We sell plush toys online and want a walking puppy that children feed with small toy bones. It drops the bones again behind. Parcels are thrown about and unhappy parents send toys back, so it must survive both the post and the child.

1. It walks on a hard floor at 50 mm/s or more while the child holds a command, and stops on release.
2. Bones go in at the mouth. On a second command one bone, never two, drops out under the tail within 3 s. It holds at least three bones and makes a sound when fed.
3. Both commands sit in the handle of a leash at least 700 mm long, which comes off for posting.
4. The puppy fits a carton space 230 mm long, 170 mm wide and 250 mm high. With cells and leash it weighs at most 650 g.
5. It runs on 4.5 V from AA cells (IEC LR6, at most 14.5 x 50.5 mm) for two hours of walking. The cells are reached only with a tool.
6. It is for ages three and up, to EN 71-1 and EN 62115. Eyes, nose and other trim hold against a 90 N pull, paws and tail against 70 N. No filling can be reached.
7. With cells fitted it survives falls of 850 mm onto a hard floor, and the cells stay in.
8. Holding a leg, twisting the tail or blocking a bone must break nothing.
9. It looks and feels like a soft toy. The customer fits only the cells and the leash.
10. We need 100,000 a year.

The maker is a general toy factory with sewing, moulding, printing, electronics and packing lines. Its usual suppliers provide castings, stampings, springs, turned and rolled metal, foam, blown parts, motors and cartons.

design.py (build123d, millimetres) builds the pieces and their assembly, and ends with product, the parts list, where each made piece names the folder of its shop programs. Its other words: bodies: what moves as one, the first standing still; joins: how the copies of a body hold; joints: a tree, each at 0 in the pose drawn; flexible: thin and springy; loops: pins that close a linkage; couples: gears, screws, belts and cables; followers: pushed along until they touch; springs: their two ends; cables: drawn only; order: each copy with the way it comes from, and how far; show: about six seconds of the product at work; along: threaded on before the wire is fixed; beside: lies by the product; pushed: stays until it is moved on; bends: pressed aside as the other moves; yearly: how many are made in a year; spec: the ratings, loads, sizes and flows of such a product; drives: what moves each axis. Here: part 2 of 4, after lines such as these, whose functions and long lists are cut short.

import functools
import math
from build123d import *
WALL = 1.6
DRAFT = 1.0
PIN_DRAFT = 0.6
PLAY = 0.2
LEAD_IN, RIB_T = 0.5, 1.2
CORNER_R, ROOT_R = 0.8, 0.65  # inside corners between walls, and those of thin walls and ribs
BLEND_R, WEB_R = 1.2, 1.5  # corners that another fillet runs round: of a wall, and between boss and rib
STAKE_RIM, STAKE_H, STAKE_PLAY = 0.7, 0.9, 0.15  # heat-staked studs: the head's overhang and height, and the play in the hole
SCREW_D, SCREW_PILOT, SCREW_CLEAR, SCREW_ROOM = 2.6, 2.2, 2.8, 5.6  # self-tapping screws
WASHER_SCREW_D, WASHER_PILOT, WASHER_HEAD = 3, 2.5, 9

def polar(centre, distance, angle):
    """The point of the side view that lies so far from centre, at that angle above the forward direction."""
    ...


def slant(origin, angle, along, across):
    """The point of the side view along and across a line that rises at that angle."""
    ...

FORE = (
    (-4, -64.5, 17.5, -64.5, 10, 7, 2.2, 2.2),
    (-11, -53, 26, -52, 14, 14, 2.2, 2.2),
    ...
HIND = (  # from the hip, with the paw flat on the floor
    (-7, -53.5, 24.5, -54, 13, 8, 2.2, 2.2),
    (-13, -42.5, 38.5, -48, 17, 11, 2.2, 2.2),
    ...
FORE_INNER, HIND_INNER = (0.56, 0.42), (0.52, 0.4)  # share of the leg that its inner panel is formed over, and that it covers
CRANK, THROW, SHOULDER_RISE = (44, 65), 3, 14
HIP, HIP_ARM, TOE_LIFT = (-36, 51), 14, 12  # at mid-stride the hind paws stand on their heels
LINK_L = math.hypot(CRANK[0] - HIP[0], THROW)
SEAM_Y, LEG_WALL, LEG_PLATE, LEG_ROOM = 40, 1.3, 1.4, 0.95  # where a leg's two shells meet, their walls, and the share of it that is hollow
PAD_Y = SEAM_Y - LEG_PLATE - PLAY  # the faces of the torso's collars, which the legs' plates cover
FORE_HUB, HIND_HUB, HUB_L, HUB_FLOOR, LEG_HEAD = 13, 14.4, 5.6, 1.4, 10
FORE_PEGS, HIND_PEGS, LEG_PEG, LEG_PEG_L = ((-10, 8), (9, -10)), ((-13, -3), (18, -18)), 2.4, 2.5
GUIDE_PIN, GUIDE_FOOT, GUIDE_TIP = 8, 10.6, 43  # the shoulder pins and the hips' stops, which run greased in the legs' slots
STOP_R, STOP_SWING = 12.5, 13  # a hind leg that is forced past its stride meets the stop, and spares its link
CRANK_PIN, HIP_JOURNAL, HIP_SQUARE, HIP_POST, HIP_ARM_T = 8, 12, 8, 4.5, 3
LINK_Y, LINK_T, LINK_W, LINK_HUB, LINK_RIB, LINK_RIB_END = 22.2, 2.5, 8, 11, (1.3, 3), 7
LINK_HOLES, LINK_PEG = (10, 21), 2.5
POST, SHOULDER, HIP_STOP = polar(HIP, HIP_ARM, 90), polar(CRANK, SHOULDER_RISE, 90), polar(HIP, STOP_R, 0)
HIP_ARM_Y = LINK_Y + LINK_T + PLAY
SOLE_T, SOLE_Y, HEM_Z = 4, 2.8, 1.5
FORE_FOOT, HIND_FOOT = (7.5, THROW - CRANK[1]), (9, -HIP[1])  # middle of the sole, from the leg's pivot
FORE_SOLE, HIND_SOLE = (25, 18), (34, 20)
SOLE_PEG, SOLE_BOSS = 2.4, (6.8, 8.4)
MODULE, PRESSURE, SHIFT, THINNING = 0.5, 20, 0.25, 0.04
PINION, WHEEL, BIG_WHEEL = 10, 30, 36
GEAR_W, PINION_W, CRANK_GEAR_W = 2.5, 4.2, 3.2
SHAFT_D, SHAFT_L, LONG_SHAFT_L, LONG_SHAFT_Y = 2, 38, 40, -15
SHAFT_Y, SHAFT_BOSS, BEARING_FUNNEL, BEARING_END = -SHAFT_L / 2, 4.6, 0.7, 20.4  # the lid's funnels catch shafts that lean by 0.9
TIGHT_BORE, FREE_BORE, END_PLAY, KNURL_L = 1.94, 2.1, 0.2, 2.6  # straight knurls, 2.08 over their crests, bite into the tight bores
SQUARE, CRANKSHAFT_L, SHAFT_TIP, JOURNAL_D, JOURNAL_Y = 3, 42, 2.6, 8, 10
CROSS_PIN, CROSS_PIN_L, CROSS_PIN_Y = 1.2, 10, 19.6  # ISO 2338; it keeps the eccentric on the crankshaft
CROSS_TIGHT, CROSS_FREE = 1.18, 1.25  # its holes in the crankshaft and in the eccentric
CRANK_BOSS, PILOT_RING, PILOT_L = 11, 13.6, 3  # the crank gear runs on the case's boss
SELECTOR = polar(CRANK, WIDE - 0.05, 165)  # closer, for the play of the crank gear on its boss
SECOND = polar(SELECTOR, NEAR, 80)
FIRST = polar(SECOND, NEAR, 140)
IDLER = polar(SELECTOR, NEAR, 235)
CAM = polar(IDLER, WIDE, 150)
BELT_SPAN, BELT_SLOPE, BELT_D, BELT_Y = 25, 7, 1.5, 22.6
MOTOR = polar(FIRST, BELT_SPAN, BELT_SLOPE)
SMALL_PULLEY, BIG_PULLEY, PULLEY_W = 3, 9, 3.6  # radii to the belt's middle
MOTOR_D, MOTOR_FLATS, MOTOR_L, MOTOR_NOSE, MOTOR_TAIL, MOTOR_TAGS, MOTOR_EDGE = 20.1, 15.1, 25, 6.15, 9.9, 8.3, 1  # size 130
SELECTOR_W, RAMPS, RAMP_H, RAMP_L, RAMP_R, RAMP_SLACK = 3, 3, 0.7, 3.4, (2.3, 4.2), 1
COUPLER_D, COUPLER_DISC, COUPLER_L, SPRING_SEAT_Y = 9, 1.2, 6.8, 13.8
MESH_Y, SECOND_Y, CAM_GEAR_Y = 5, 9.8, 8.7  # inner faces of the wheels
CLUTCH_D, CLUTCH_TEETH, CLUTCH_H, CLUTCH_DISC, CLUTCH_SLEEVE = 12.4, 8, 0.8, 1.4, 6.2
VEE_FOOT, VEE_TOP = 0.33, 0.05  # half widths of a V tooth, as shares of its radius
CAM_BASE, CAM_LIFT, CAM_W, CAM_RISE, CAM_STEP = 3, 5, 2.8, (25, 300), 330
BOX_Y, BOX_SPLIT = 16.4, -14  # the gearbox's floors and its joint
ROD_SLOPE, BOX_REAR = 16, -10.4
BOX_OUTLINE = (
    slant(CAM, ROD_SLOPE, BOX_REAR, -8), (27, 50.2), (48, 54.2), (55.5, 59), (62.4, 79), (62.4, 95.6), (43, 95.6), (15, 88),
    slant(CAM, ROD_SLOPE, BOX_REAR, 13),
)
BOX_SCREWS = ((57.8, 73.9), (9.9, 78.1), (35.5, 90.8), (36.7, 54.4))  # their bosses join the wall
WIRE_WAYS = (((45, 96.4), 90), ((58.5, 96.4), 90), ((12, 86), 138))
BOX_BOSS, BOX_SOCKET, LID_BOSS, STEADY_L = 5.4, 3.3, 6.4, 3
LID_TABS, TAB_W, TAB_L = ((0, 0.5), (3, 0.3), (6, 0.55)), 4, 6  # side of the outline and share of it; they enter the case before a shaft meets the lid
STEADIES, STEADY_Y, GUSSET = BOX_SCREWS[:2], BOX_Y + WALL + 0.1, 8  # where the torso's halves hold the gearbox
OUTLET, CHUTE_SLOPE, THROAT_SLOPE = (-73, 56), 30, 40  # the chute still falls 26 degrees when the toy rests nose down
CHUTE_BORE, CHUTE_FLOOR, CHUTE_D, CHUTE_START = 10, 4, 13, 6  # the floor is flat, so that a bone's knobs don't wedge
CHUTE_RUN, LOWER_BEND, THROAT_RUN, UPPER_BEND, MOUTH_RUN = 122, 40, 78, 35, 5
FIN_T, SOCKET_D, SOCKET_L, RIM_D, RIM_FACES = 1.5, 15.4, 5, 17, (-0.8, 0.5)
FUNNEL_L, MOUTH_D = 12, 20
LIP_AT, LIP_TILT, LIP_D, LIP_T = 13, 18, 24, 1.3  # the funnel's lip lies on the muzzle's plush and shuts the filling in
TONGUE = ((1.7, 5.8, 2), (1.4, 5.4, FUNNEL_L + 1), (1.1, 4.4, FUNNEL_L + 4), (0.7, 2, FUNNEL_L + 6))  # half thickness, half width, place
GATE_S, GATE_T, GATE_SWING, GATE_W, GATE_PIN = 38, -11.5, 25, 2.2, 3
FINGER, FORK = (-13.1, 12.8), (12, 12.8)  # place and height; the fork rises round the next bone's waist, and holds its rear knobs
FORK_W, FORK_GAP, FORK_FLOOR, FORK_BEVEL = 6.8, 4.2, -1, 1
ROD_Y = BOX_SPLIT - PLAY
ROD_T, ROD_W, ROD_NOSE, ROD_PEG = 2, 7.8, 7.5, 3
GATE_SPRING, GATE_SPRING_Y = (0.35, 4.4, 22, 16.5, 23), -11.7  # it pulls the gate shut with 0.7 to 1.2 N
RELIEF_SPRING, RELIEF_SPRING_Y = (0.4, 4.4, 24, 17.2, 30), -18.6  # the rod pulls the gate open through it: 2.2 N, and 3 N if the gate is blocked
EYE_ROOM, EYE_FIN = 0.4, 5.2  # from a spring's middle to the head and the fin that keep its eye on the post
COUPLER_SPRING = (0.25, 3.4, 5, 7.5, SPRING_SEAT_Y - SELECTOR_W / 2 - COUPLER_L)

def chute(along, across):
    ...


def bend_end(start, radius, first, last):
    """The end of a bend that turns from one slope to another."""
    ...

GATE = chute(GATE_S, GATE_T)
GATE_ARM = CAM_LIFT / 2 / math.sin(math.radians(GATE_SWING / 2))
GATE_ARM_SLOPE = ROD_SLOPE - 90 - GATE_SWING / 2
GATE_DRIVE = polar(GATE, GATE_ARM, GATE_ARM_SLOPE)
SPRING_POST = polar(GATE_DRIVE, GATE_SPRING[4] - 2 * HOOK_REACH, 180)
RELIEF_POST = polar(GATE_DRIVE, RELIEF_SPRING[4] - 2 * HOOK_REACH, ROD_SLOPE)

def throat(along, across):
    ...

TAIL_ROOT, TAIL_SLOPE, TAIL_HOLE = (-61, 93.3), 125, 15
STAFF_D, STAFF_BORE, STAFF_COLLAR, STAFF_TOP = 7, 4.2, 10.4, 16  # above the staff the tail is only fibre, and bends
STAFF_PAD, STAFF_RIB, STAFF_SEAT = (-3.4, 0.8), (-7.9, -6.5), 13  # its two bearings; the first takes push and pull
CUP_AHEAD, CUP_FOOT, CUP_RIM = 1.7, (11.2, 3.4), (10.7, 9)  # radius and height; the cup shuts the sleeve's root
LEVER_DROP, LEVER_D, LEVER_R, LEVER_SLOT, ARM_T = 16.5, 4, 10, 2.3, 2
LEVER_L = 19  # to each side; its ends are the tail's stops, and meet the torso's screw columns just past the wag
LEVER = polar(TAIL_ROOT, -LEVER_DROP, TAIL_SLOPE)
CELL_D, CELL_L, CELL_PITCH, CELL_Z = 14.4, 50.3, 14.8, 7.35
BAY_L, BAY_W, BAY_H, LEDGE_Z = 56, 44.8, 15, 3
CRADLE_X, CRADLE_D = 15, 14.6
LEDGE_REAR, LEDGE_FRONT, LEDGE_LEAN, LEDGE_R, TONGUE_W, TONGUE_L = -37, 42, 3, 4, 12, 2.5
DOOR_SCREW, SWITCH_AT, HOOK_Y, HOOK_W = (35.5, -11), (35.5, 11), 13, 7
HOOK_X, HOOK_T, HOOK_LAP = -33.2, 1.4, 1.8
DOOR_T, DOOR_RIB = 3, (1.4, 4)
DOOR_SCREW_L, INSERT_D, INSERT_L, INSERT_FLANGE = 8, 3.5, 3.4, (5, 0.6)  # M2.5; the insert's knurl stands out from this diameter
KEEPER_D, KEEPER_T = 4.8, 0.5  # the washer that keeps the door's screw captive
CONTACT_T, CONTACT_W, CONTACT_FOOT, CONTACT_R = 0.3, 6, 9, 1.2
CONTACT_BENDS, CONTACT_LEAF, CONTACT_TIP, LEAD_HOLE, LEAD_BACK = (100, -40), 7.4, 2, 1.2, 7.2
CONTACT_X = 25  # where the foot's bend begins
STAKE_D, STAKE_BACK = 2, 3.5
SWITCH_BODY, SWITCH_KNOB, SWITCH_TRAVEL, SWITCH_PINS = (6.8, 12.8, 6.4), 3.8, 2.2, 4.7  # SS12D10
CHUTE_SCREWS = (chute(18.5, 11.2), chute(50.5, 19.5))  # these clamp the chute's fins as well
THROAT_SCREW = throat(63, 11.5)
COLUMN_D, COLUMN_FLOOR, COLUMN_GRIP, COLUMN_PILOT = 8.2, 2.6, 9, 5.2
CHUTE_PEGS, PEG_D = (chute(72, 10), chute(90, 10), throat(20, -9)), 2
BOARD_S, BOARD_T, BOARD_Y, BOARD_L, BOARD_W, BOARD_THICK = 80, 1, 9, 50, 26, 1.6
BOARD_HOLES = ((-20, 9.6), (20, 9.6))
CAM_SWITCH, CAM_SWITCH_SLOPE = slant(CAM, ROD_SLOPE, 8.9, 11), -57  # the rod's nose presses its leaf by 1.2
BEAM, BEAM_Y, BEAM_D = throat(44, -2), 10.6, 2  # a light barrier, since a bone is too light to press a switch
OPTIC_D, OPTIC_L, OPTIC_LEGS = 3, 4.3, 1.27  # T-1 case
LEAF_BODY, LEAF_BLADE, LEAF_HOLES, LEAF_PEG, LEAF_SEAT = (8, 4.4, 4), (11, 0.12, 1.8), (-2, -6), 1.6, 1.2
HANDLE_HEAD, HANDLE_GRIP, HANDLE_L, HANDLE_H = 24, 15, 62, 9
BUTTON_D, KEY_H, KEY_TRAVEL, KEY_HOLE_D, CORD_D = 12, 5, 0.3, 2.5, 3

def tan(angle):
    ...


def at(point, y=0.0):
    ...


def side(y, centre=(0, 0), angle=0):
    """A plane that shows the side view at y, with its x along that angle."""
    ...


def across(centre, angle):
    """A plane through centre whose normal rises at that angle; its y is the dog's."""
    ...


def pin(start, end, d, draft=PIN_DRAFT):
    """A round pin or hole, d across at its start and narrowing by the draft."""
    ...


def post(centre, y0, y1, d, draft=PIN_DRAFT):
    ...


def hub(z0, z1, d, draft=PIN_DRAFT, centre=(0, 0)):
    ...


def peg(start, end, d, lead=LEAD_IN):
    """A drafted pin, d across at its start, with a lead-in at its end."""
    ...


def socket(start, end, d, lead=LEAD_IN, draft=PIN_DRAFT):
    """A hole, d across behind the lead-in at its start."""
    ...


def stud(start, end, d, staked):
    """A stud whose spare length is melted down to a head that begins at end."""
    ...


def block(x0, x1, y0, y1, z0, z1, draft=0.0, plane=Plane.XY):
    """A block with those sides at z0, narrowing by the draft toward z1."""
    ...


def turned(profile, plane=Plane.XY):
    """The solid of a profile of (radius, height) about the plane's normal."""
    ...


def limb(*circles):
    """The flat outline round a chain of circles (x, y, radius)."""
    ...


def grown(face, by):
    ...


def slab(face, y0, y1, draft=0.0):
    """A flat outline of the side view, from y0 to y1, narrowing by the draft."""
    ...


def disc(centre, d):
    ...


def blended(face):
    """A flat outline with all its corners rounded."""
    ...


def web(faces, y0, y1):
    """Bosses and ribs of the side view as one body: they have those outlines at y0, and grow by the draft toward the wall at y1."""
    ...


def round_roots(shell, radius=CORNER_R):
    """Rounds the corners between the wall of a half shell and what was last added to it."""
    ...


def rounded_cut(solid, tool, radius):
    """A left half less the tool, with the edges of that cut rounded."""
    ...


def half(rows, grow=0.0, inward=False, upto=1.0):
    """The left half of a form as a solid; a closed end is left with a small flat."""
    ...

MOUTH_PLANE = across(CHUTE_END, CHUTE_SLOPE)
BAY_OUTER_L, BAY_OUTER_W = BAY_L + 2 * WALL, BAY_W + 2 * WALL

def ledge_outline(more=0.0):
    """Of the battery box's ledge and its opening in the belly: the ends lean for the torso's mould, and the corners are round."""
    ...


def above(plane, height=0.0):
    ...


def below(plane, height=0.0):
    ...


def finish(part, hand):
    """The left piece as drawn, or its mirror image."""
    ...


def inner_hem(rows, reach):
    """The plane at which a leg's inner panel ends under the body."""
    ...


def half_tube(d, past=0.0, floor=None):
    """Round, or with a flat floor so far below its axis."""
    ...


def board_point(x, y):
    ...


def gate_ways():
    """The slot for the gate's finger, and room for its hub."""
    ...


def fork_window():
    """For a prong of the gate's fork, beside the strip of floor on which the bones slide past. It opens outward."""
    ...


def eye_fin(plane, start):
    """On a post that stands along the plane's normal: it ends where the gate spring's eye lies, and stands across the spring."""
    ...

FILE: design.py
def make_chute(hand, staked=True):
    fin = [chute(*p) for p in ((42, 6), (106, 6), (106, 14), (64, 14), (53, 21.5), (47, 21))]
    clamped = (*CHUTE_SCREWS, THROAT_SCREW)
    lugs = zip((*clamped, CHUTE_PEGS[2]), (chute(18.5, 7), chute(50.5, 12), throat(63, 7), throat(20, -6.5)))
    with BuildPart() as tube:
        add(half_tube(CHUTE_D))
        add(slab(Face(Wire.make_polygon(fin)), 0, FIN_T))
        add([slab(limb((*centre, 4.1), (*root, 4)), 0, FIN_T) for centre, root in lugs])
        add(slab(limb((*GATE, 3.6), (*chute(GATE_S, -7.8), 3)), 0, GATE_W / 2 + 2.2, DRAFT))
        add(post(BEAM, BEAM_Y, 3, OPTIC_D + 2.8, -PIN_DRAFT))
        add([post(BEAM, BEAM_Y, BEAM_Y - OPTIC_L - PLAY, OPTIC_D + PLAY), post(BEAM, BEAM_Y, 2, BEAM_D, 0)], mode=Mode.SUBTRACT)
        add([*gate_ways(), fork_window()], mode=Mode.SUBTRACT)
        if hand > 0:
            add([stud(at(centre), at(centre, -FIN_T), PEG_D, staked) for centre in CHUTE_PEGS])
            add([post(centre, FIN_T, FIN_T + 1, COLUMN_PILOT, 5) for centre in clamped])
        else:
            add(slab(limb((*SPRING_POST, 3), (*chute(16, -6.5), 3)), 0, FIN_T))
            add(stud(at(SPRING_POST, FIN_T), at(SPRING_POST, EYE_ROOM - GATE_SPRING_Y), GATE_PIN + 0.3, staked))
            add(eye_fin(Plane(at(SPRING_POST), x_dir=(1, 0, 0), z_dir=(0, 1, 0)), FIN_T))
            add([post(board_point(*hole), FIN_T, BOARD_Y, 5.6) for hole in BOARD_HOLES])
            add([post(board_point(*hole), BOARD_Y, 0, SCREW_PILOT) for hole in BOARD_HOLES], mode=Mode.SUBTRACT)
            add([post(centre, 0, FIN_T, PEG_D + STAKE_PLAY, 0) for centre in CHUTE_PEGS], mode=Mode.SUBTRACT)
        add(half_tube(CHUTE_BORE, 1, CHUTE_FLOOR), mode=Mode.SUBTRACT)
        add(MOUTH_PLANE * hub(0, -MOUTH_RUN - 3, CHUTE_BORE - 0.1, 8), mode=Mode.SUBTRACT)  # leads a bone up onto the floor
        add([post(centre, 0, FIN_T + 1, SCREW_CLEAR, 0) for centre in clamped], mode=Mode.SUBTRACT)
        add(post(GATE, 0, 6, GATE_PIN + PLAY, 0), mode=Mode.SUBTRACT)
    return finish(tube.part, hand)


def rim_face(ahead):
    """An upright plane so far ahead of the outlet, as the rim sees it."""
    slope = math.radians(CHUTE_SLOPE)
    return Plane((0, 0, ahead / math.cos(slope)), z_dir=(math.sin(slope), 0, math.cos(slope)))


def make_outlet_rim():
    """Its z runs up the chute; the flange lies on the upright plush of the rump."""
    with BuildPart() as rim:
        add(hub(-8, 8, RIM_D + 0.4, 2 * DRAFT))
        add(above(rim_face(RIM_FACES[1])), mode=Mode.SUBTRACT)
        add(hub(CHUTE_START + SOCKET_L, -8, SOCKET_D - 0.2, -PIN_DRAFT))
        add(below(rim_face(RIM_FACES[0])), mode=Mode.SUBTRACT)
        add([hub(CHUTE_START, -8, CHUTE_BORE + 0.4, -4), hub(CHUTE_START, 20, CHUTE_D + PLAY, -PIN_DRAFT)], mode=Mode.SUBTRACT)
    return rim.part


def lip_face(ahead=0.0):
    """A plane so far ahead of the underside of the funnel's lip, which leans as the muzzle does."""
    return Plane((0, 0, LIP_AT), x_dir=at(polar((0, 0), 1, -LIP_TILT)), z_dir=at(polar((0, 0), 1, 90 - LIP_TILT))).offset(ahead)


def make_funnel():
    r, bore, end = MOUTH_D / 2, (CHUTE_D + PLAY) / 2, LIP_AT + LIP_D / 2
    flare = (end - FUNNEL_L) * tan(DRAFT)
    outside = [(SOCKET_D / 2, -SOCKET_L), (SOCKET_D / 2 + 0.1, 2), (r, FUNNEL_L - 1.2), (r + flare, end)]
    inside = [(r - 1.7 + flare, end), (r - 1.7, FUNNEL_L), (CHUTE_BORE / 2 - 0.1, 0)]
    tongue = Solid.make_loft([Wire.make_ellipse(a, b, Plane((r - 2.8, 0, z))) for a, b, z in TONGUE], ruled=True)
    with BuildPart() as funnel:
        add(hub(0, end, LIP_D + 2 * LIP_AT * tan(2 * DRAFT), 2 * DRAFT))
        add(below(lip_face()), mode=Mode.SUBTRACT)
        add(turned([(0, 0), (bore, 0), (bore + 0.05, -SOCKET_L), *outside, (0, end)]))
        add(above(lip_face(LIP_T)), mode=Mode.SUBTRACT)
        fillet(funnel.faces().sort_by(Axis.Z)[-1].edges(), ROOT_R)
        add(turned([*inside, (0, 0), (0, end)]), mode=Mode.SUBTRACT)
        add(tongue & turned([(0, 0), (SOCKET_D / 2 - 0.5, 2), (r - 0.6, FUNNEL_L - 1.2), (r - 0.6, 30), (0, 30)]))
    return funnel.part


def fork_gap():
    """Between the fork's prongs, with a lead-in at their tips, which are level while the gate is shut."""
    tip, gap = slant((0, 0), -GATE_SWING, FORK[0] + GATE_W / 2, FORK[1])[1] - 0.6, FORK_GAP / 2
    flank = [(FORK_FLOOR, gap - 0.05), (tip, gap), (tip + 1, gap + 0.9)]
    section = Wire.make_polygon([(FORK[0] - 1, y, way * z) for way in (1, -1) for y, z in flank[::way]])
    return Solid.extrude(Face(section), (8, 0, 0))


def make_rocker(staked=True):
    """Its x runs up the chute. Drawn shut: the finger stands in the bore, and the fork lies below the floor."""
    w, (x, height), (place, reach) = GATE_W / 2, FINGER, FORK
    prong = ((place - w, 1.5), (place + w, 1.5), (place + w, reach), (place - w, reach - FORK_BEVEL))
    arm = polar((0, 0), GATE_ARM, GATE_ARM_SLOPE - CHUTE_SLOPE)
    with BuildPart() as rocker:
        with BuildSketch():
            Polygon(*[slant((0, 0), -GATE_SWING, *corner) for corner in prong], align=None)
        extrude(amount=FORK_W / 2, both=True)
        add(fork_gap(), mode=Mode.SUBTRACT)
        with BuildSketch():
            add(limb((x, 2.4, 1.5), (0, 0, 2.8), (*slant((0, 0), -GATE_SWING, place, 2.4), 1.5)))
            add(limb((0, 0, 2.7), (*arm, 2.9)))
            Polygon((x - w, 2), (x + w, 2), (x + w, height - 0.6), (x, height), (x - w, height - 0.6), align=None)
        extrude(amount=w, both=True)
        add([peg((0, 0, way * GATE_W / 2), (0, 0, way * (GATE_W / 2 + 2.6)), GATE_PIN, 0.3) for way in (1, -1)])
        add(stud((*arm, GATE_W / 2), (*arm, EYE_ROOM - RELIEF_SPRING_Y), GATE_PIN + 0.3, staked))
        add(eye_fin(Plane(arm, x_dir=polar((0, 0), 1, -CHUTE_SLOPE - GATE_SWING / 2), z_dir=(0, 0, 1)), GATE_W / 2))
    return rocker.part


def on_rod(point):
    return slant((0, 0), -ROD_SLOPE, point[0] - CAM[0], point[1] - CAM[1])


def rod_slot(more=0.0):
    """It rides on the lid's boss, which enters from its wide side."""
    ends = [(x, 0, (SHAFT_BOSS + PLAY) / 2 + more) for x in (-CAM_LIFT - 0.15, 0.15)]
    return Solid.extrude_taper(limb(*ends), (0, 0, ROD_T), -8)


def make_gate_rod(staked=True):
    """From the cam's shaft, x forward. The cam draws it forward by its peg, and the relief spring on its post draws the rocker's pin
    after it. If the gate is blocked, the spring gives and the long eye runs on past the pin."""
    tail, (x, y), hook, way = BOX_REAR - WALL - CAM_LIFT - 2, on_rod(GATE_DRIVE), on_rod(RELIEF_POST), CAM_LIFT + 0.6
    with BuildPart() as rod:
        with BuildSketch():
            with Locations(((ROD_NOSE + tail) / 2, 0)):
                RectangleRounded(ROD_NOSE - tail, ROD_W, 0.8)
            add(limb((tail + 1, 0, 3), (*hook, 2.8), (x + 2, y, 2.4)))
            with Locations((x - way / 2 - 0.28, y - 0.13)):
                SlotCenterToCenter(way, GATE_PIN + 4.2)
                SlotCenterToCenter(way, GATE_PIN + 0.6, mode=Mode.SUBTRACT)
        extrude(amount=ROD_T)
        add(rod_slot(), mode=Mode.SUBTRACT)
        add(hub(0, -CAM_W + 0.2, ROD_PEG, 0, (CAM_BASE + ROD_PEG / 2, 0)))
        add(stud((*hook, ROD_T), (*hook, ROD_Y - RELIEF_SPRING_Y + EYE_ROOM), GATE_PIN + 0.1, staked))
    return rod.part


# ---- Gears, couplers and clutch, each with its first tooth along x
def gear_outline(teeth):
    shift = SHIFT if teeth == PINION else -SHIFT
    pitch, pressure = MODULE * teeth / 2, math.radians(PRESSURE)
    base, root, tip = pitch * math.cos(pressure), pitch + (shift - 1.25) * MODULE, pitch + (1 + shift) * MODULE
    involute = lambda angle: math.tan(angle) - angle
    middle = (MODULE * (math.pi / 2 + 2 * shift * math.tan(pressure)) - THINNING) / (2 * pitch) + involute(pressure)
    radii = [max(base, root), 0.65 * max(base, root) + 0.35 * tip, tip]
    flank = [(r, math.degrees(middle - involute(math.acos(min(base / r, 1))))) for r in radii]
    edges = []
    for k in range(teeth):
        point = lambda r, angle: polar((0, 0), r, angle + 360 * k / teeth)
        for way in (-1, 1):
            edges.append(Edge.make_three_point_arc(*[point(r, way * angle) for r, angle in flank]))
            if base > root + 0.01:
                edges.append(Edge.make_line(point(root, way * flank[0][1]), point(base, way * flank[0][1])))
        foot = root if base > root + 0.01 else radii[0]
        edges += [
            Edge.make_line(point(tip, -flank[2][1]), point(tip, flank[2][1])),
            Edge.make_line(point(foot, flank[0][1]), point(foot, 360 / teeth - flank[0][1])),
        ]
    return Face(Wire(edges))


def teeth(count, z0, z1):
    return Solid.extrude(Plane.XY.offset(z0) * gear_outline(count), (0, 0, z1 - z0))


def dish(count, z0, z1, hub_d):
    """The recess between a wheel's hub and its rim."""
    rim = MODULE * count / 2 - 2
    return turned([(hub_d / 2, z0), (rim, z0), (rim - 0.1, z1), (hub_d / 2 + 0.1, z1)])


def bore(z0, z1, d):
    """A bore with a lead-in at each end."""
    return turned([(0, z0), (d / 2 + 0.25, z0), (d / 2, z0 + 0.3), (d / 2, z1 - 0.3), (d / 2 + 0.25, z1), (0, z1)])


def ramps(z):
    """Ramp teeth standing on z; their steep sides face clockwise."""
    profile = Wire.make_polygon([(RAMP_R[0], y, z + h) for y, h in ((0, 0), (RAMP_L, 0), (0.5, RAMP_H), (0, RAMP_H))])
    wedge = Solid.extrude(Face(profile), (RAMP_R[1] - RAMP_R[0], 0, 0))
    wedge &= hub(z - 1, z + 1, COUPLER_D - 0.2, 0)
    return [wedge.rotate(Axis.Z, 360 * k / RAMPS) for k in range(RAMPS)]


def vees(z, turn):
    """V teeth standing on z."""
    r0, r1 = CLUTCH_SLEEVE / 2 + 0.9, CLUTCH_D / 2 - 0.2
    ends = [
        Wire.make_polygon([(r, -r * VEE_FOOT, z), (r, r * VEE_FOOT, z), (r, r * VEE_TOP, z + CLUTCH_H), (r, -r * VEE_TOP, z + CLUTCH_H)])
        for r in (r0, r1)
    ]
    tooth = Solid.make_loft(ends, ruled=True)
    return [tooth.rotate(Axis.Z, turn + 360 * k / CLUTCH_TEETH) for k in range(CLUTCH_TEETH)]


def square_hole(z0, z1, size, draft=0.0):
    return block(-size / 2, size / 2, -size / 2, size / 2, z0, z1, draft)


def make_pinion():
    with BuildPart() as pinion:
        add(teeth(PINION, 0, PINION_W))
        add(bore(0, PINION_W, TIGHT_BORE), mode=Mode.SUBTRACT)
    return pinion.part


def make_second_gear():
    neck_end, length = SECOND_Y + GEAR_W - SELECTOR_W / 2 - 0.6, SECOND_Y + GEAR_W + SELECTOR_W / 2 + 0.4
    with BuildPart() as gear:
        add([teeth(WHEEL, 0, GEAR_W), hub(GEAR_W, neck_end, 6.4), teeth(PINION, neck_end, length)])
        add([dish(WHEEL, 0, 1.2, 5), bore(0, length, TIGHT_BORE)], mode=Mode.SUBTRACT)
    return gear.part


def make_selector_gear():
    with BuildPart() as gear:
        add(teeth(WHEEL, -SELECTOR_W / 2, SELECTOR_W / 2))
        add(ramps(SELECTOR_W / 2) + [ramp.rotate(Axis.X, 180) for ramp in ramps(SELECTOR_W / 2)])
        add(bore(-SELECTOR_W / 2, SELECTOR_W / 2, TIGHT_BORE), mode=Mode.SUBTRACT)
    return gear.part


def make_coupler():
    """A pinion that the selector gear drives one way; the other way it rides up the ramps."""
    with BuildPart() as coupler:
        add([hub(RAMP_H, RAMP_H + COUPLER_DISC, COUPLER_D, 0), teeth(PINION, RAMP_H + COUPLER_DISC, COUPLER_L)])
        add([ramp.rotate(Axis.X, 180) for ramp in ramps(-RAMP_H)])
        add(bore(RAMP_H, COUPLER_L, FREE_BORE), mode=Mode.SUBTRACT)
    return coupler.part


def make_crank_gear():
    """Its ring runs on the case's boss, and its hub bears on the left eccentric."""
    length, hub_d, bore_d = JOURNAL_Y - MESH_Y, CLUTCH_SLEEVE + 2.4, CRANK_BOSS + 0.05
    with BuildPart() as gear:
        add([teeth(BIG_WHEEL, 0, CRANK_GEAR_W), hub(CRANK_GEAR_W, length + PILOT_L, PILOT_RING)])
        add(socket((0, 0, length + PILOT_L), (0, 0, CRANK_GEAR_W - 0.6), bore_d, 0.3), mode=Mode.SUBTRACT)
        add(hub(CRANK_GEAR_W - 0.6, length, hub_d))
        add([tooth.rotate(Axis.X, 180) for tooth in vees(0, 180 / CLUTCH_TEETH)])
        add([socket((0, 0, 0), (0, 0, length - 1.2), CLUTCH_SLEEVE + PLAY, 0.3), hub(0, length, SQUARE * 1.5, 0)], mode=Mode.SUBTRACT)
    return gear.part


def make_clutch():
    """Slides on the square crankshaft; its V teeth, with flanks of 60 degrees, jump at about 0.08 N m, before the motor stalls."""
    length = CLUTCH_DISC + CLUTCH_H + JOURNAL_Y - MESH_Y - 1.5
    with BuildPart() as clutch:
        add([hub(0, CLUTCH_DISC, CLUTCH_D, 0), hub(CLUTCH_DISC, length, CLUTCH_SLEEVE)])
        add(vees(CLUTCH_DISC, 0))
        add(square_hole(0, length, SQUARE + 0.1), mode=Mode.SUBTRACT)
    return clutch.part


def make_idler_gear():
    length = CAM_GEAR_Y + GEAR_W + 0.2 - MESH_Y
    with BuildPart() as gear:
        add([teeth(WHEEL, 0, GEAR_W), teeth(PINION, GEAR_W, length)])
        add([dish(WHEEL, 0, 1.2, 5), bore(0, length, TIGHT_BORE)], mode=Mode.SUBTRACT)
    return gear.part


def make_cam_gear():
    """A snail that rises counter-clockwise. Its step shuts the gate and, lying along the rod, holds the cam while the toy walks."""
    start, end = CAM_RISE
    rise = [polar((0, 0), CAM_BASE + CAM_LIFT * (1 - math.cos(math.pi * k / 24)) / 2, start + (end - start) * k / 24) for k in range(25)]
    undercut = math.degrees(math.asin(ROD_PEG / 2 / CAM_BASE) - math.asin(ROD_PEG / 2 / (CAM_BASE + CAM_LIFT)))
    top, foot = polar((0, 0), CAM_BASE + CAM_LIFT, CAM_STEP), polar((0, 0), CAM_BASE, CAM_STEP - undercut)
    with BuildPart() as gear:
        add(teeth(BIG_WHEEL, 0, GEAR_W))
        with BuildSketch(Plane.XY.offset(GEAR_W)):
            with BuildLine():
                Spline(*rise)
                RadiusArc(rise[-1], top, -CAM_BASE - CAM_LIFT)
                Line(top, foot)
                RadiusArc(foot, rise[0], -CAM_BASE)
            make_face()
        extrude(amount=CAM_W)
        add([dish(BIG_WHEEL, 0, 1.5, 4.4), bore(0, GEAR_W + CAM_W, TIGHT_BORE)], mode=Mode.SUBTRACT)
    return gear.part


def make_pulley(radius):
    """A V groove of 60 degrees; the belt's middle lies at the radius."""
    foot, rim, w = radius - BELT_D / 2 - 0.2, radius + 0.7, PULLEY_W / 2
    flank = lambda r: (r - radius + BELT_D) * tan(30)
    with BuildPart() as pulley:
        add(turned([(0, -w), (rim, -w), (rim, -flank(rim)), (foot, -flank(foot)), (foot, flank(foot)), (rim, flank(rim)), (rim, w), (0, w)]))
        if radius > 2 * SMALL_PULLEY:
            add([turned([(2.4, way * w), (foot - 1.2, way * w), (foot - 1.3, way * 0.7), (2.5, way * 0.7)]) for way in (1, -1)], mode=Mode.SUBTRACT)
        add(bore(-w, w, TIGHT_BORE), mode=Mode.SUBTRACT)
    return pulley.part


def make_crankshaft():
    end = CRANKSHAFT_L / 2
    lead_in = [(SHAFT_TIP / 2, end), (SQUARE, end), (SQUARE, end - SQUARE + SHAFT_TIP / 2)]
    with BuildPart() as shaft:
        Box(SQUARE, SQUARE, CRANKSHAFT_L)
        add([turned([(r, way * z) for r, z in lead_in]) for way in (1, -1)], mode=Mode.SUBTRACT)
        add([pin((-SQUARE, 0, z), (SQUARE, 0, z), CROSS_TIGHT, 0) for z in (CROSS_PIN_Y, -CROSS_PIN_Y)], mode=Mode.SUBTRACT)
    return shaft.part


def shaft_profile(length):
    r = SHAFT_D / 2
    return [(0, 0), (r - 0.2, 0), (r, 0.2), (r, length - 0.2), (r - 0.2, length), (0, length)]


def make_shaft(length):
    with BuildPart() as shaft:
        add(turned(shaft_profile(length)))
    return shaft.part


def make_spring(sizes):
    wire, outer, _, _, fitted = sizes
    with BuildPart() as spring:
        with BuildSketch():
            Circle(outer / 2)
            Circle(outer / 2 - wire, mode=Mode.SUBTRACT)
        extrude(amount=fitted)
    return spring.part


def make_hooked_spring(sizes):
    wire, outer, _, _, fitted = sizes
    mean = outer - wire
    with BuildPart() as spring:
        add(hub(mean, fitted - mean, outer, 0))
        add(hub(0, fitted, outer - 2 * wire, 0), mode=Mode.SUBTRACT)
        with BuildSketch(Plane.XZ):
            with Locations((0, mean / 2), (0, fitted - mean / 2)):
                Circle(outer / 2)
            with Locations((mean / 2, fitted / 2)):
                Rectangle(wire - 0.1, fitted - mean)
            with Locations((0, mean / 2), (0, fitted - mean / 2)):
                Circle(outer / 2 - wire, mode=Mode.SUBTRACT)
        extrude(amount=wire / 2, both=True)
    return spring.part


# ---- Gearbox
def box_outline(by):
    face = Face(Wire.make_polygon(BOX_OUTLINE))
    face = face.fillet_2d(2.5, face.vertices())
    return grown(face, by) if by else face


def rim_notch(centre, slope, width, y0, y1):
    return block(-3, 3, y0, y1, -width / 2, width / 2, plane=across(centre, slope + 90))


def shaft_hole(centre, y0, y1, lead=0.3):
    """The shaft runs in its narrow end."""
    return socket(at(centre, y0), at(centre, y1), FREE_BORE - 0.02 + 2 * (abs(y1 - y0) - lead) * tan(PIN_DRAFT), lead)


def crank_bearing(hand):
    return socket(at(CRANK, hand * (BOX_Y + WALL)), at(CRANK, hand * JOURNAL_Y), JOURNAL_D + 0.15)


def dished(face, y, radius):
    """An outline from the gearbox's joint to a floor at y, drafted, and rounded where it meets the floor."""
    body = slab(face, BOX_SPLIT, y, PIN_DRAFT)
    return body.fillet(radius, body.faces().sort_by(Axis.Y)[-1].edges())


def box_room():
    """Inside the case. The screws' bosses are blended into its wall."""
    outline = box_outline(0).cut(*[disc(centre, BOX_BOSS + 0.1) for centre in BOX_SCREWS]).face()
    return dished(blended(outline), BOX_Y, CORNER_R)


def make_gearbox():
    outer_y, wheel_y, boss_end = BOX_Y + WALL, SECOND_Y + GEAR_W + 0.3, -BOX_Y - 0.6
    blind_bearings = ((SECOND, wheel_y), (CAM, wheel_y), (IDLER, SECOND_Y), (SELECTOR, SPRING_SEAT_Y))
    motor_shelf = Plane(at((MOTOR[0], MOTOR[1] - MOTOR_FLATS / 2 - 1.3), BOX_Y), x_dir=(1, 0, 0), z_dir=(0, -1, 0))
    with BuildPart() as cup:
        add(dished(box_outline(WALL), outer_y, CORNER_R + WALL))
        add(box_room(), mode=Mode.SUBTRACT)
        add([post(centre, boss_end, BOX_SPLIT, BOX_BOSS, -PIN_DRAFT) for centre in BOX_SCREWS])
        add([post(centre, BOX_Y, y, SHAFT_BOSS) for centre, y in (*blind_bearings, (FIRST, SPRING_SEAT_Y))])
        add([post(centre, outer_y, BEARING_END, SHAFT_BOSS) for centre, _ in blind_bearings])
        add(peg(at(CRANK, BOX_Y), at(CRANK, JOURNAL_Y + 0.3), CRANK_BOSS, 0.3))
        floors = [cup.faces().filter_by(Plane.XZ).filter_by_position(Axis.Y, y - 0.01, y + 0.01).sort_by(SortBy.AREA)[-1] for y in (BOX_Y, outer_y)]
        fillet([edge for floor in floors for root in floor.inner_wires() for edge in root.edges()], CORNER_R)
        add([peg(at(centre, BOX_Y + 0.2), at(centre, outer_y + STEADY_L), LID_BOSS + 0.03) for centre in STEADIES])
        add(block(-6, 6, 0, 1.2, 0, 16, PIN_DRAFT, motor_shelf))
        cores = ((outer_y + STEADY_L, BOX_SOCKET), (boss_end, SCREW_PILOT))
        add([post(centre, y, -4, d) for y, d in cores for centre in BOX_SCREWS], mode=Mode.SUBTRACT)
        add([shaft_hole(centre, y, SHAFT_L / 2 + END_PLAY) for centre, y in blind_bearings], mode=Mode.SUBTRACT)
        add([shaft_hole(FIRST, SPRING_SEAT_Y, outer_y), crank_bearing(1)], mode=Mode.SUBTRACT)
        add(socket(at(MOTOR, BOX_Y), at(MOTOR, outer_y), MOTOR_NOSE + 0.1, 0.4, 0), mode=Mode.SUBTRACT)
        add(wire_notches(), mode=Mode.SUBTRACT)
    return cup.part


def wire_notches():
    return [rim_notch(centre, slope, 3.6, BOX_SPLIT - 1, BOX_SPLIT + 2.8) for centre, slope in WIRE_WAYS]


def rod_notch():
    return rim_notch(polar(CAM, BOX_REAR - WALL / 2, ROD_SLOPE), ROD_SLOPE, ROD_W + 2 * PLAY, -BOX_Y, BOX_SPLIT + 1)


def lid_tab(corner, share):
    """On a side of the outline, just inside the case's wall."""
    first, last = (at(point) for point in BOX_OUTLINE[corner:corner + 2])
    plane = Plane(first + (last - first) * share, x_dir=last - first, z_dir=(0, 1, 0))
    foot = block(-TAB_W / 2, TAB_W / 2, -1.7, 0.5, -BOX_Y, BOX_SPLIT, plane=plane)
    return foot.fuse(block(-TAB_W / 2, TAB_W / 2, -1.7, -0.1, BOX_SPLIT, BOX_SPLIT + TAB_L, 3, plane))

def make_gearbox_lid(staked=True):
    outer_y, motor_end, pocket_y = -BOX_Y - WALL, BOX_Y - MOTOR_L - PLAY, -SELECTOR_W / 2 - COUPLER_L - RAMP_H - 0.4
    switch_studs = [polar(CAM_SWITCH, x, CAM_SWITCH_SLOPE) for x in LEAF_HOLES]
    bearings = ((SECOND, -11, SHAFT_Y), (IDLER, -SPRING_SEAT_Y, SHAFT_Y), (FIRST, -11, LONG_SHAFT_Y))  # mouth, and the shaft's end
    with BuildPart() as lid:
        add(slab(box_outline(WALL), BOX_SPLIT, outer_y, DRAFT))
        add(slab(box_outline(0), BOX_SPLIT, -BOX_Y), mode=Mode.SUBTRACT)
        add([lid_tab(*place) for place in LID_TABS])
        add([post(centre, outer_y, outer_y - 2, LID_BOSS, 3) for centre in BOX_SCREWS])
        add([post(centre, outer_y, -BEARING_END, SHAFT_BOSS) for centre in (SECOND, IDLER, CAM, SELECTOR)])
        add([post(centre, -BOX_Y, y, SHAFT_BOSS + 0.4) for centre, y, _ in bearings])
        add([post(CAM, -BOX_Y, ROD_Y, SHAFT_BOSS, 0), post(CRANK, -BOX_Y, -JOURNAL_Y - 0.3, CRANK_BOSS)])
        add(post(MOTOR, -BOX_Y, motor_end, MOTOR_TAIL + 3))
        add(post(SELECTOR, -BOX_Y, pocket_y, COUPLER_SPRING[1] + 2.8))  # limits the coupler's lift
        add(socket(at(SELECTOR, pocket_y), at(SELECTOR, -SPRING_SEAT_Y), COUPLER_SPRING[1] + 0.4, 0.6), mode=Mode.SUBTRACT)
        add([stud(at(centre, -BOX_Y), at(centre, LEAF_BODY[2] - BOX_Y), LEAF_PEG, staked) for centre in switch_studs])
        add([post(centre, BOX_SPLIT + 1, -BOX_Y - 0.6, BOX_BOSS + 0.5, 2) for centre in BOX_SCREWS], mode=Mode.SUBTRACT)
        add([post(centre, -BOX_Y, -25, SCREW_CLEAR, 0) for centre in BOX_SCREWS], mode=Mode.SUBTRACT)
        add([shaft_hole(centre, y, end - END_PLAY, BEARING_FUNNEL) for centre, y, end in (*bearings, (CAM, ROD_Y, SHAFT_Y))], mode=Mode.SUBTRACT)
        add([shaft_hole(SELECTOR, -SPRING_SEAT_Y, SHAFT_Y - END_PLAY), crank_bearing(-1)], mode=Mode.SUBTRACT)
        add([socket(at(MOTOR, motor_end), at(MOTOR, -BOX_Y), MOTOR_TAIL + 0.15, 0.6), rod_notch()], mode=Mode.SUBTRACT)
    return lid.part


# ---- Legs and their drive
def cross_hole():
    return pin((-CROSS_PIN_L, 0, CROSS_PIN_Y - JOURNAL_Y), (CROSS_PIN_L, 0, CROSS_PIN_Y - JOURNAL_Y), CROSS_FREE, 0)


def make_eccentric():
    """From the inner end of its journal outward; the throw points along y. The square hole's corners are relieved."""
    web, pin_start, tip = BOX_Y + WALL + 0.3 - JOURNAL_Y, LINK_Y - PLAY - JOURNAL_Y, SEAM_Y + HUB_L + PLAY - JOURNAL_Y
    depth, corner = CRANKSHAFT_L / 2 - JOURNAL_Y, SQUARE / 2 - 0.1
    with BuildPart() as eccentric:
        add(peg((0, 0, web), (0, 0, 0), JOURNAL_D, 0.3))
        with BuildSketch(Plane.XY.offset(web)):
            add(limb((0, 0, CROSS_PIN_L / 2 + 0.2), (0, THROW, 5.3)))
        extrude(amount=pin_start - web, taper=-2 * DRAFT)
        add(peg((0, THROW, pin_start), (0, THROW, tip), CRANK_PIN, 0.8))
        add([square_hole(0, depth, SQUARE - 0.04), square_hole(0, 4.2, SQUARE + 0.24, 2)], mode=Mode.SUBTRACT)
        add([hub(0, depth, 1.1, PIN_DRAFT, (x, y)) for x in (corner, -corner) for y in (corner, -corner)], mode=Mode.SUBTRACT)
        add([hub(tip, pin_start, WASHER_PILOT, PIN_DRAFT, (0, THROW)), cross_hole()], mode=Mode.SUBTRACT)
    return eccentric.part


def make_link():
    """From the crank pin to the hip's post; the long hub keeps it in its plane, and two ribs keep it from buckling."""
    length, (rib_t, rib_h) = PAD_Y - LINK_Y, LINK_RIB
    with BuildPart() as link:
        with BuildSketch():
            Circle(LINK_HUB / 2 + 0.6)
            with Locations((LINK_L / 2, 0)):
                Rectangle(LINK_L, LINK_W)
            with Locations((LINK_L, 0)):
                Circle(HIP_POST / 2 + 2.2)
                Circle(HIP_POST / 2 + PLAY / 2, mode=Mode.SUBTRACT)
            with Locations(*[(LINK_L - x, 0) for x in LINK_HOLES]):
                Circle((LINK_PEG + STAKE_PLAY) / 2, mode=Mode.SUBTRACT)
        extrude(amount=LINK_T)
        add([block(0, LINK_L - LINK_RIB_END, y, y + rib_t, LINK_T, LINK_T + rib_h, PIN_DRAFT) for y in (-LINK_W / 2, LINK_W / 2 - rib_t)])
        add(hub(LINK_T, length, LINK_HUB))
        add(socket((0, 0, 0), (0, 0, length), CRANK_PIN + PLAY, 0.8), mode=Mode.SUBTRACT)
    return link.part


def make_hip_coupler(staked=True):
    """From its arm outward: journal in the torso, square for the hind leg. The staked post keeps the link on."""
    shoulder, tip = SEAM_Y - LEG_PLATE - HIP_ARM_Y, SEAM_Y + HUB_L - HUB_FLOOR - 0.1 - HIP_ARM_Y
    with BuildPart() as coupler:
        with BuildSketch():
            add(limb((0, 0, HIP_JOURNAL / 2 + 1.4), (0, HIP_ARM, 4)))
        extrude(amount=HIP_ARM_T)
        add(stud((0, HIP_ARM, 0), (0, HIP_ARM, -LINK_T - 2 * PLAY), HIP_POST, staked))
        add([peg((0, 0, HIP_ARM_T), (0, 0, shoulder), HIP_JOURNAL, 0.2), square_hole(shoulder, tip - LEAD_IN, HIP_SQUARE, PIN_DRAFT)])
        add(square_hole(tip - LEAD_IN, tip, HIP_SQUARE - 2 * (tip - LEAD_IN - shoulder) * tan(PIN_DRAFT), 45))
        add([hub(0, shoulder - 2.4, HIP_JOURNAL - 4.4), hub(tip, shoulder - 2.4, WASHER_PILOT)], mode=Mode.SUBTRACT)
        add(hub(HIP_ARM_T, 0.5, 2.4, 2, (0, HIP_ARM)), mode=Mode.SUBTRACT)
    return coupler.part


def leg_sizes(fore):
    return (FORE, FORE_FOOT, FORE_SOLE, FORE_INNER, FORE_PEGS) if fore else (HIND, HIND_FOOT, HIND_SOLE, HIND_INNER, HIND_PEGS)


def leaning(plane, way):
    """A plane across the dog, leant by the draft: what lies below it (way 1) or above it (-1) narrows outward."""
    return Plane(plane.origin, x_dir=plane.x_dir, z_dir=plane.z_dir + Vector(0, way * tan(DRAFT), 0))


def under_floor(foot, height):
    return below(leaning(Plane.XY.offset(foot[1] + SOLE_T), -1), height)


def guide_slot(fore, more=0.0):
    """Straight for the shoulder pin, or an arc about the hip for its stop."""
    r = GUIDE_PIN / 2 + 0.12 + more
    if fore:
        return limb(*[(0, SHOULDER_RISE + way * (THROW + 0.3), r) for way in (-1, 1)])
    turns = [way * STOP_SWING - TOE_LIFT for way in (-1, 0, 1)]
    sides = [Edge.make_three_point_arc(*[polar((0, 0), STOP_R + way * r, turn) for turn in turns]) for way in (1, -1)]
    ends = [
        Edge.make_three_point_arc(*[polar(polar((0, 0), STOP_R, turn), r, turn + way * angle) for angle in (0, 90, 180)])
        for turn, way in ((turns[0], -1), (turns[2], 1))
    ]
    return Face(Wire([*sides, *ends]))


def leg_pockets(foot, more=0.0):
    """From outside, under the plush: the recess for the pivot screw's head, and the core behind the sole's screw."""
    (w, h), ankle = SOLE_BOSS, Plane((foot[0], 0, foot[1] + SOLE_T), x_dir=(1, 0, 0), z_dir=(0, 1, 0))
    inset = LEG_WALL - more
    core = block(inset - w / 2, w / 2 - inset, inset - h, -inset - 0.3, 2 * SOLE_Y, 25, -PIN_DRAFT, ankle)
    return [post((0, 0), HUB_L, 25, LEG_HEAD + 0.6 + 2 * more, -PIN_DRAFT), core.fillet(ROOT_R, core.edges())]


def make_outer_shell(fore, hand):
    """From the leg's pivot. It carries the hub, the slot and the sole."""
    rows, foot, sole, _, pegs = leg_sizes(fore)
    ankle, (w, h) = foot[1] + SOLE_T, SOLE_BOSS
    room, inside = half(rows, -LEG_WALL, False, LEG_ROOM), half(rows, -LEG_WALL / 2, False, LEG_ROOM + 0.01)
    hub_and_slot = web([disc((0, 0), FORE_HUB if fore else HIND_HUB), guide_slot(fore, WALL)], 0, 15).cut(slab(guide_slot(fore), 0, 20, PIN_DRAFT))
    sole_boss = block(-w / 2, w / 2, -h, -0.5, 0, 25, -PIN_DRAFT, Plane((foot[0], 0, ankle), x_dir=(1, 0, 0), z_dir=(0, 1, 0)))
    sole_boss = sole_boss.fillet(ROOT_R + LEG_WALL, sole_boss.edges().sort_by(SortBy.LENGTH)[-4:].sort_by(Axis.Z)[-2:])
    with BuildPart() as shell:
        add(half(rows))
        add(rounded_cut(room, under_floor(foot, WALL), BLEND_R), mode=Mode.SUBTRACT)
        add(below(Plane.XY, ankle), mode=Mode.SUBTRACT)
        for feature in (hub_and_slot, sole_boss):
            add(feature & inside)
            round_roots(shell, ROOT_R)
        add([post(centre, 0, 20, LEG_PEG + 2.2, -PIN_DRAFT).cut(socket(at(centre), at(centre, 20), LEG_PEG + 0.12, 0.3)) & inside for centre in pegs])
        add([*leg_pockets(foot), *foot_holes(foot, sole)], mode=Mode.SUBTRACT)
        if fore:
            add(post((0, 0), 0, HUB_L, CRANK_PIN - 0.15), mode=Mode.SUBTRACT)
        else:
            add(side(0, angle=-TOE_LIFT) * square_hole(0, HUB_FLOOR - HUB_L, HIP_SQUARE + 0.05, PIN_DRAFT), mode=Mode.SUBTRACT)
            add(post((0, 0), 0, HUB_L, WASHER_SCREW_D + PLAY, 0), mode=Mode.SUBTRACT)
    return finish(shell.part, hand)


def inner_room(fore, wall):
    rows, foot, _, reach, _ = leg_sizes(fore)
    room = half(rows, -wall, True, reach[0] - 0.03)
    for end in (under_floor(foot, wall), above(leaning(inner_hem(rows, reach), 1), -wall)):
        room = rounded_cut(room, end, CORNER_R) if fore else room.cut(end)  # the hind leg's room is shallow, and its corners are blunt
    return room


def make_inner_shell(fore, hand):
    """It shuts the leg: hollow below the body, and beside the body a flat plate that covers the hole in the flank."""
    rows, foot, _, reach, pegs = leg_sizes(fore)
    hem, outline = inner_hem(rows, reach), half(rows, -0.3, False, 0.98).faces().sort_by(Axis.Y)[0]
    with BuildPart() as shell:
        add(half(rows, 0.0, True, reach[0]))
        add([under_floor(foot, 0), above(leaning(hem, 1))], mode=Mode.SUBTRACT)
        add(Solid.extrude(outline, (0, LEG_PLATE, 0)).cut(below(hem, -LEG_WALL / 2)))
        add(inner_room(fore, LEG_WALL), mode=Mode.SUBTRACT)
        add([peg(at(centre), at(centre, -LEG_PEG_L), LEG_PEG, 0.3) for centre in pegs])
        add(slab(guide_slot(fore, 0.05), 0, LEG_PLATE), mode=Mode.SUBTRACT)
        if fore:
            add(post((0, 0), 0, LEG_PLATE, CRANK_PIN, 0), mode=Mode.SUBTRACT)
        else:
            add(side(0, angle=-TOE_LIFT) * square_hole(0, -LEG_PLATE, HIP_SQUARE + 0.15), mode=Mode.SUBTRACT)
    return finish(shell.part, -hand)


def foot_holes(foot, sole):
    ankle = foot[1] + SOLE_T
    for_pegs = [hub(ankle, ankle + WALL + 0.4, SOLE_PEG + PLAY, 0, (foot[0] + x, SOLE_Y)) for x in sole_pegs(sole)]
    return [hub(ankle, ankle + SOLE_BOSS[1] - 1.2, SCREW_PILOT, PIN_DRAFT, (foot[0], SOLE_Y)), *for_pegs]


def sole_pegs(sole):
    return [way * (sole[0] / 2 - 4) for way in (1, -1)]


def make_sole(sole):
    length, width = sole
    with BuildPart() as pad:
        add(Solid.make_loft([Wire.make_ellipse(length / 2 - e, width / 2 - e, Plane.XY.offset(z)) for e, z in ((0.8, 0.8), (0, SOLE_T))], ruled=True))
        add([hub(0.8, 0, 4.6, 10, (x * length / 4.6, y * width / 4.6)) for x in (1, -1) for y in (1, -1)])
        add([hub(SOLE_T, SOLE_T + WALL, SOLE_PEG, 2, (x, 0)) for x in sole_pegs(sole)])
        add([hub(0, SOLE_T - 1.5, SCREW_ROOM, 2), hub(0, SOLE_T, SCREW_CLEAR, 0)], mode=Mode.SUBTRACT)
    return pad.part


def link_pegs():
    """Where the left link's two holes lie."""
    return [polar(POST, x, math.degrees(math.atan2(THROW, CRANK[0] - HIP[0]))) for x in LINK_HOLES]


def make_tail_arm(staked=True):
    """Rides on the left link; the tail's lever runs in its slot."""
    rear, front = link_pegs()
    slot = lambda r: limb(*[(*polar(LEVER, way * LEVER_SLOT, TAIL_SLOPE), r) for way in (-1, 1)])
    y0, y1 = LEVER_R - ARM_T / 2, LEVER_R + ARM_T / 2
    with BuildPart() as arm:
        add([slab(limb((*front, 3), (*rear, 3.6), (*polar(LEVER, -LEVER_SLOT, TAIL_SLOPE), 3.6)), y0, y1), slab(slot(4.1), y0, y1)])
        add([post(centre, y1, LINK_Y, 4, PIN_DRAFT) for centre in (rear, front)])
        add([stud(at(centre, LINK_Y), at(centre, LINK_Y + LINK_T), LINK_PEG, staked) for centre in (rear, front)])
        add(slab(slot(LEVER_D / 2 + 0.6), 0, 20), mode=Mode.SUBTRACT)
    return arm.part


def make_tail_staff():
    """Its z runs up the tail's root. Two collars hold it in the torso's wall, and the sleeve is glued round its cup."""
    r, collar, (low, high), foot = STAFF_D / 2, STAFF_COLLAR / 2, STAFF_PAD, -LEVER_DROP - LEVER_D / 2 - 0.5
    lower_collar = [(r, low - 1.9), (collar, low - 1.7), (collar, low - 0.3), (r, low - PLAY)]
    upper_collar = [(r, high + PLAY), (collar, high + 0.3), (collar, CUP_FOOT[1] + 0.5), (0, CUP_FOOT[1] + 0.5)]
    with BuildPart() as staff:
        add(turned([(0, foot), (r - 0.3, foot + 0.1), (r, foot + 0.4), *lower_collar, *upper_collar]))
        add(turned([(0, CUP_FOOT[1] - 0.4), CUP_FOOT, CUP_RIM, (0, CUP_RIM[1])], Plane((CUP_AHEAD, 0, 0))))
        add(hub(CUP_RIM[1], CUP_FOOT[1] + LEG_WALL, 2 * (CUP_RIM[0] - LEG_WALL), 2, (CUP_AHEAD, 0)), mode=Mode.SUBTRACT)
        add(peg((0, 0, CUP_FOOT[1]), (0, 0, STAFF_TOP), STAFF_D))
        add([peg((0, 0, -LEVER_DROP), (0, way * LEVER_L, -LEVER_DROP), LEVER_D + 0.2) for way in (1, -1)])
        add(hub(STAFF_TOP, -LEVER_DROP - 1, STAFF_BORE), mode=Mode.SUBTRACT)
    return staff.part


# ---- Battery box, with its z up from the door
def cell_lines():
    return [-CELL_PITCH, 0, CELL_PITCH]


def stakes():
    """Foot and thickness under the head of each stud that is staked over a contact or the switch."""
    top, x = BAY_H + WALL, CONTACT_X - STAKE_BACK
    reach = (SWITCH_BODY[1] + STAKE_D + 0.1) / 2
    over_switch = [((SWITCH_AT[0], SWITCH_AT[1] + way * reach), LEDGE_Z + WALL, SWITCH_BODY[2]) for way in (1, -1)]
    return [((way * x, y), top, CONTACT_T) for way in (1, -1) for y in cell_lines()] + over_switch


def cell_bay():
    """The room for the cells, round its two cradles. Its corners are rounded, but not where the contacts come through."""
    x, y = BAY_L / 2, BAY_W / 2
    cradles = [block(way * CRADLE_X - 0.7, way * CRADLE_X + 0.7, -y - 1, y + 1, BAY_H, CELL_Z + 2.5, DRAFT) for way in (1, -1)]
    bay = block(-x, x, -y, y, 0, BAY_H, DRAFT).cut(*cradles).solid()
    corners = [edge for edge in bay.edges() if edge.bounding_box().max.Z > BAY_H - 0.01]
    ends = [block(-x, x, line - CONTACT_W / 2 - 0.56, line + CONTACT_W / 2 + 0.56, 0, BAY_H, DRAFT) for line in cell_lines()]
    return bay.fillet(CORNER_R, corners).fuse(*[part for end in ends for part in end.cut(block(-x + 2, x - 2, -y, y, -1, BAY_H + 1)).solids()])


def make_battery_box(staked=True):
    x, y, top, ledge = BAY_OUTER_L / 2, BAY_OUTER_W / 2, BAY_H + WALL, LEDGE_Z + WALL
    contact_slots = [(way * (CELL_L / 2 + 1), line) for way in (1, -1) for line in cell_lines()]
    with BuildPart() as box:
        with BuildSketch():
            RectangleRounded(2 * x, 2 * y, CORNER_R + WALL)
        extrude(amount=ledge + 1)
        extrude(box.faces().sort_by(Axis.Z)[-1], amount=top - ledge - 1, taper=DRAFT)
        fillet(box.faces().sort_by(Axis.Z)[-1].edges(), WALL)
        add(block(-2 * x, 2 * x, -2 * y, 2 * y, LEDGE_Z, ledge))
        fillet(box.edges(Select.NEW), CORNER_R)
        add(Solid.extrude(ledge_outline(), (0, 0, top)), mode=Mode.INTERSECT)
        add(block(LEDGE_REAR - TONGUE_L, LEDGE_FRONT + TONGUE_L, -TONGUE_W / 2, TONGUE_W / 2, LEDGE_Z, ledge))
        add(hub(LEDGE_Z, 0, 8.6, 2, DOOR_SCREW))
        add(cell_bay(), mode=Mode.SUBTRACT)
        add([pin((-CRADLE_X - 2, line, CELL_Z), (CRADLE_X + 2, line, CELL_Z), CRADLE_D, 0) for line in cell_lines()], mode=Mode.SUBTRACT)
        add([
            block(u - 1.5, u + 1.5, v - CONTACT_W / 2 - 0.3, v + CONTACT_W / 2 + 0.3, BAY_H - 0.1, top)
            for u, v in contact_slots
        ], mode=Mode.SUBTRACT)
        add([
            block(HOOK_X - PLAY, -x, way * HOOK_Y - HOOK_W / 2 - 0.3, way * HOOK_Y + HOOK_W / 2 + 0.3, LEDGE_Z - 1, ledge + 1)
            for way in (1, -1)
        ], mode=Mode.SUBTRACT)
        with BuildSketch(Plane((*SWITCH_AT, LEDGE_Z))):
            RectangleRounded(SWITCH_KNOB + 0.8, SWITCH_KNOB + SWITCH_TRAVEL + 0.8, 0.5)
        extrude(amount=WALL, mode=Mode.SUBTRACT)
        for x0 in (-SWITCH_BODY[0] / 2 - 0.1 - RIB_T, SWITCH_BODY[0] / 2 + 0.1):  # the switch stands between two ribs
            add(block(x0, x0 + RIB_T, -5, 5, ledge, ledge + 3, 2 * DRAFT, Plane((*SWITCH_AT, 0))))
        add([hub(0, ledge, INSERT_D - 0.1, 0, DOOR_SCREW), hub(0, KEEPER_T + 0.3, KEEPER_D + 0.4, 0, DOOR_SCREW)], mode=Mode.SUBTRACT)
        add([stud((*centre, foot), (*centre, foot + grip), STAKE_D, staked) for centre, foot, grip in stakes()])
    return box.part


def make_battery_door():
    x, y, lap = BAY_OUTER_L / 2, BAY_OUTER_W / 2, LEDGE_Z + WALL + PLAY
    rib_end, (rib_t, rib_h) = BAY_L / 2 - 0.6, DOOR_RIB
    with BuildPart() as door:
        with BuildSketch():
            RectangleRounded(2 * x, 2 * y, CORNER_R + WALL)
            add(limb((x - 3, DOOR_SCREW[1], 9), (*DOOR_SCREW, 4.4)))
            with Locations(*[((HOOK_X - x) / 2 + 0.5, way * HOOK_Y) for way in (1, -1)]):
                Rectangle(-HOOK_X - x + 1, HOOK_W)
            with Locations(DOOR_SCREW):
                Circle(2.7 / 2, mode=Mode.SUBTRACT)
        extrude(amount=-DOOR_T)
        add([block(-rib_end, rib_end - HOOK_LAP, v - rib_t / 2, v + rib_t / 2, -1, rib_h, DRAFT) for v in (-CELL_PITCH / 2, CELL_PITCH / 2)])
        fillet(door.edges(Select.NEW), ROOT_R)
        for way in (1, -1):
            y0, y1 = way * HOOK_Y - HOOK_W / 2, way * HOOK_Y + HOOK_W / 2
            add(block(HOOK_X, HOOK_X + HOOK_T + 0.2, y0, y1, 0, lap, DRAFT))
            add(block(HOOK_X - HOOK_LAP, HOOK_X + HOOK_T + 0.1, y0 + 0.1, y1 - 0.1, lap, lap + HOOK_T, 3))
        add([block(x - 9 - 3 * k, x - 7.8 - 3 * k, -7, 7, -DOOR_T, 0.4 - DOOR_T, 10) for k in range(3)], mode=Mode.SUBTRACT)  # thumb grip
    return door.part


def contact_profile():
    """The side of a contact, from where its foot begins to bend: a leaf down into the box, and a lead-in."""
    sides = []
    for out in (0, CONTACT_T):
        edges, point, heading = [Edge.make_line((-1, out), (0, out))], (0, out), 0
        for turn, run in zip(CONTACT_BENDS, (CONTACT_LEAF, CONTACT_TIP)):
            radius = CONTACT_R + (out if turn > 0 else CONTACT_T - out)
            arc = [point, bend_end(point, radius, heading, heading - turn / 2), bend_end(point, radius, heading, heading - turn)]
            heading -= turn
            point = polar(arc[2], run, heading)
            edges += [Edge.make_three_point_arc(*arc), Edge.make_line(arc[2], point)]
        sides.append((edges, point))
    return Face(Wire([*sides[0][0], *sides[1][0], Edge.make_line((-1, 0), (-1, CONTACT_T)), Edge.make_line(sides[0][1], sides[1][1])]))


def make_contact(leaves):
    lines = [CELL_PITCH * (k - (leaves - 1) / 2) for k in range(leaves)]
    with BuildPart() as contact:
        with BuildSketch():
            with Locations((-(CONTACT_FOOT + 1) / 2, 0)):
                Rectangle(CONTACT_FOOT - 1, lines[-1] - lines[0] + CONTACT_W)
            with Locations(*[(-STAKE_BACK, y) for y in lines]):
                Circle(STAKE_D / 2 + 0.05, mode=Mode.SUBTRACT)
            if leaves == 1:
                with Locations((-LEAD_BACK, 0)):
                    Circle(LEAD_HOLE / 2, mode=Mode.SUBTRACT)
        extrude(amount=CONTACT_T)
        add([slab(contact_profile(), y - CONTACT_W / 2, y + CONTACT_W / 2) for y in lines])
    return contact.part


# ---- Boards
def make_board(size, holes, d):
    with BuildPart() as board:
        with BuildSketch():
            RectangleRounded(*size, 2)
            with Locations(*holes):
                Circle(d / 2, mode=Mode.SUBTRACT)
        extrude(amount=BOARD_THICK)
    return board.part


# ---- Leash handle, whose halves meet at z = 0
def handle_form(inset, way):
    solid = Solid.extrude_taper(limb((0, 0, HANDLE_HEAD - inset), (HANDLE_L, 0, HANDLE_GRIP - inset)), (0, 0, HANDLE_H - inset), 2)
    solid = solid.fillet(5 - inset, solid.faces().sort_by(Axis.Z)[-1].edges())
    return solid if way > 0 else solid.mirror(Plane.XY)


def cord_notch():
    return pin((-HANDLE_HEAD - 15, 0, 0), (WALL + 1 - HANDLE_HEAD, 0, 0), CORD_D + 0.1, 0)
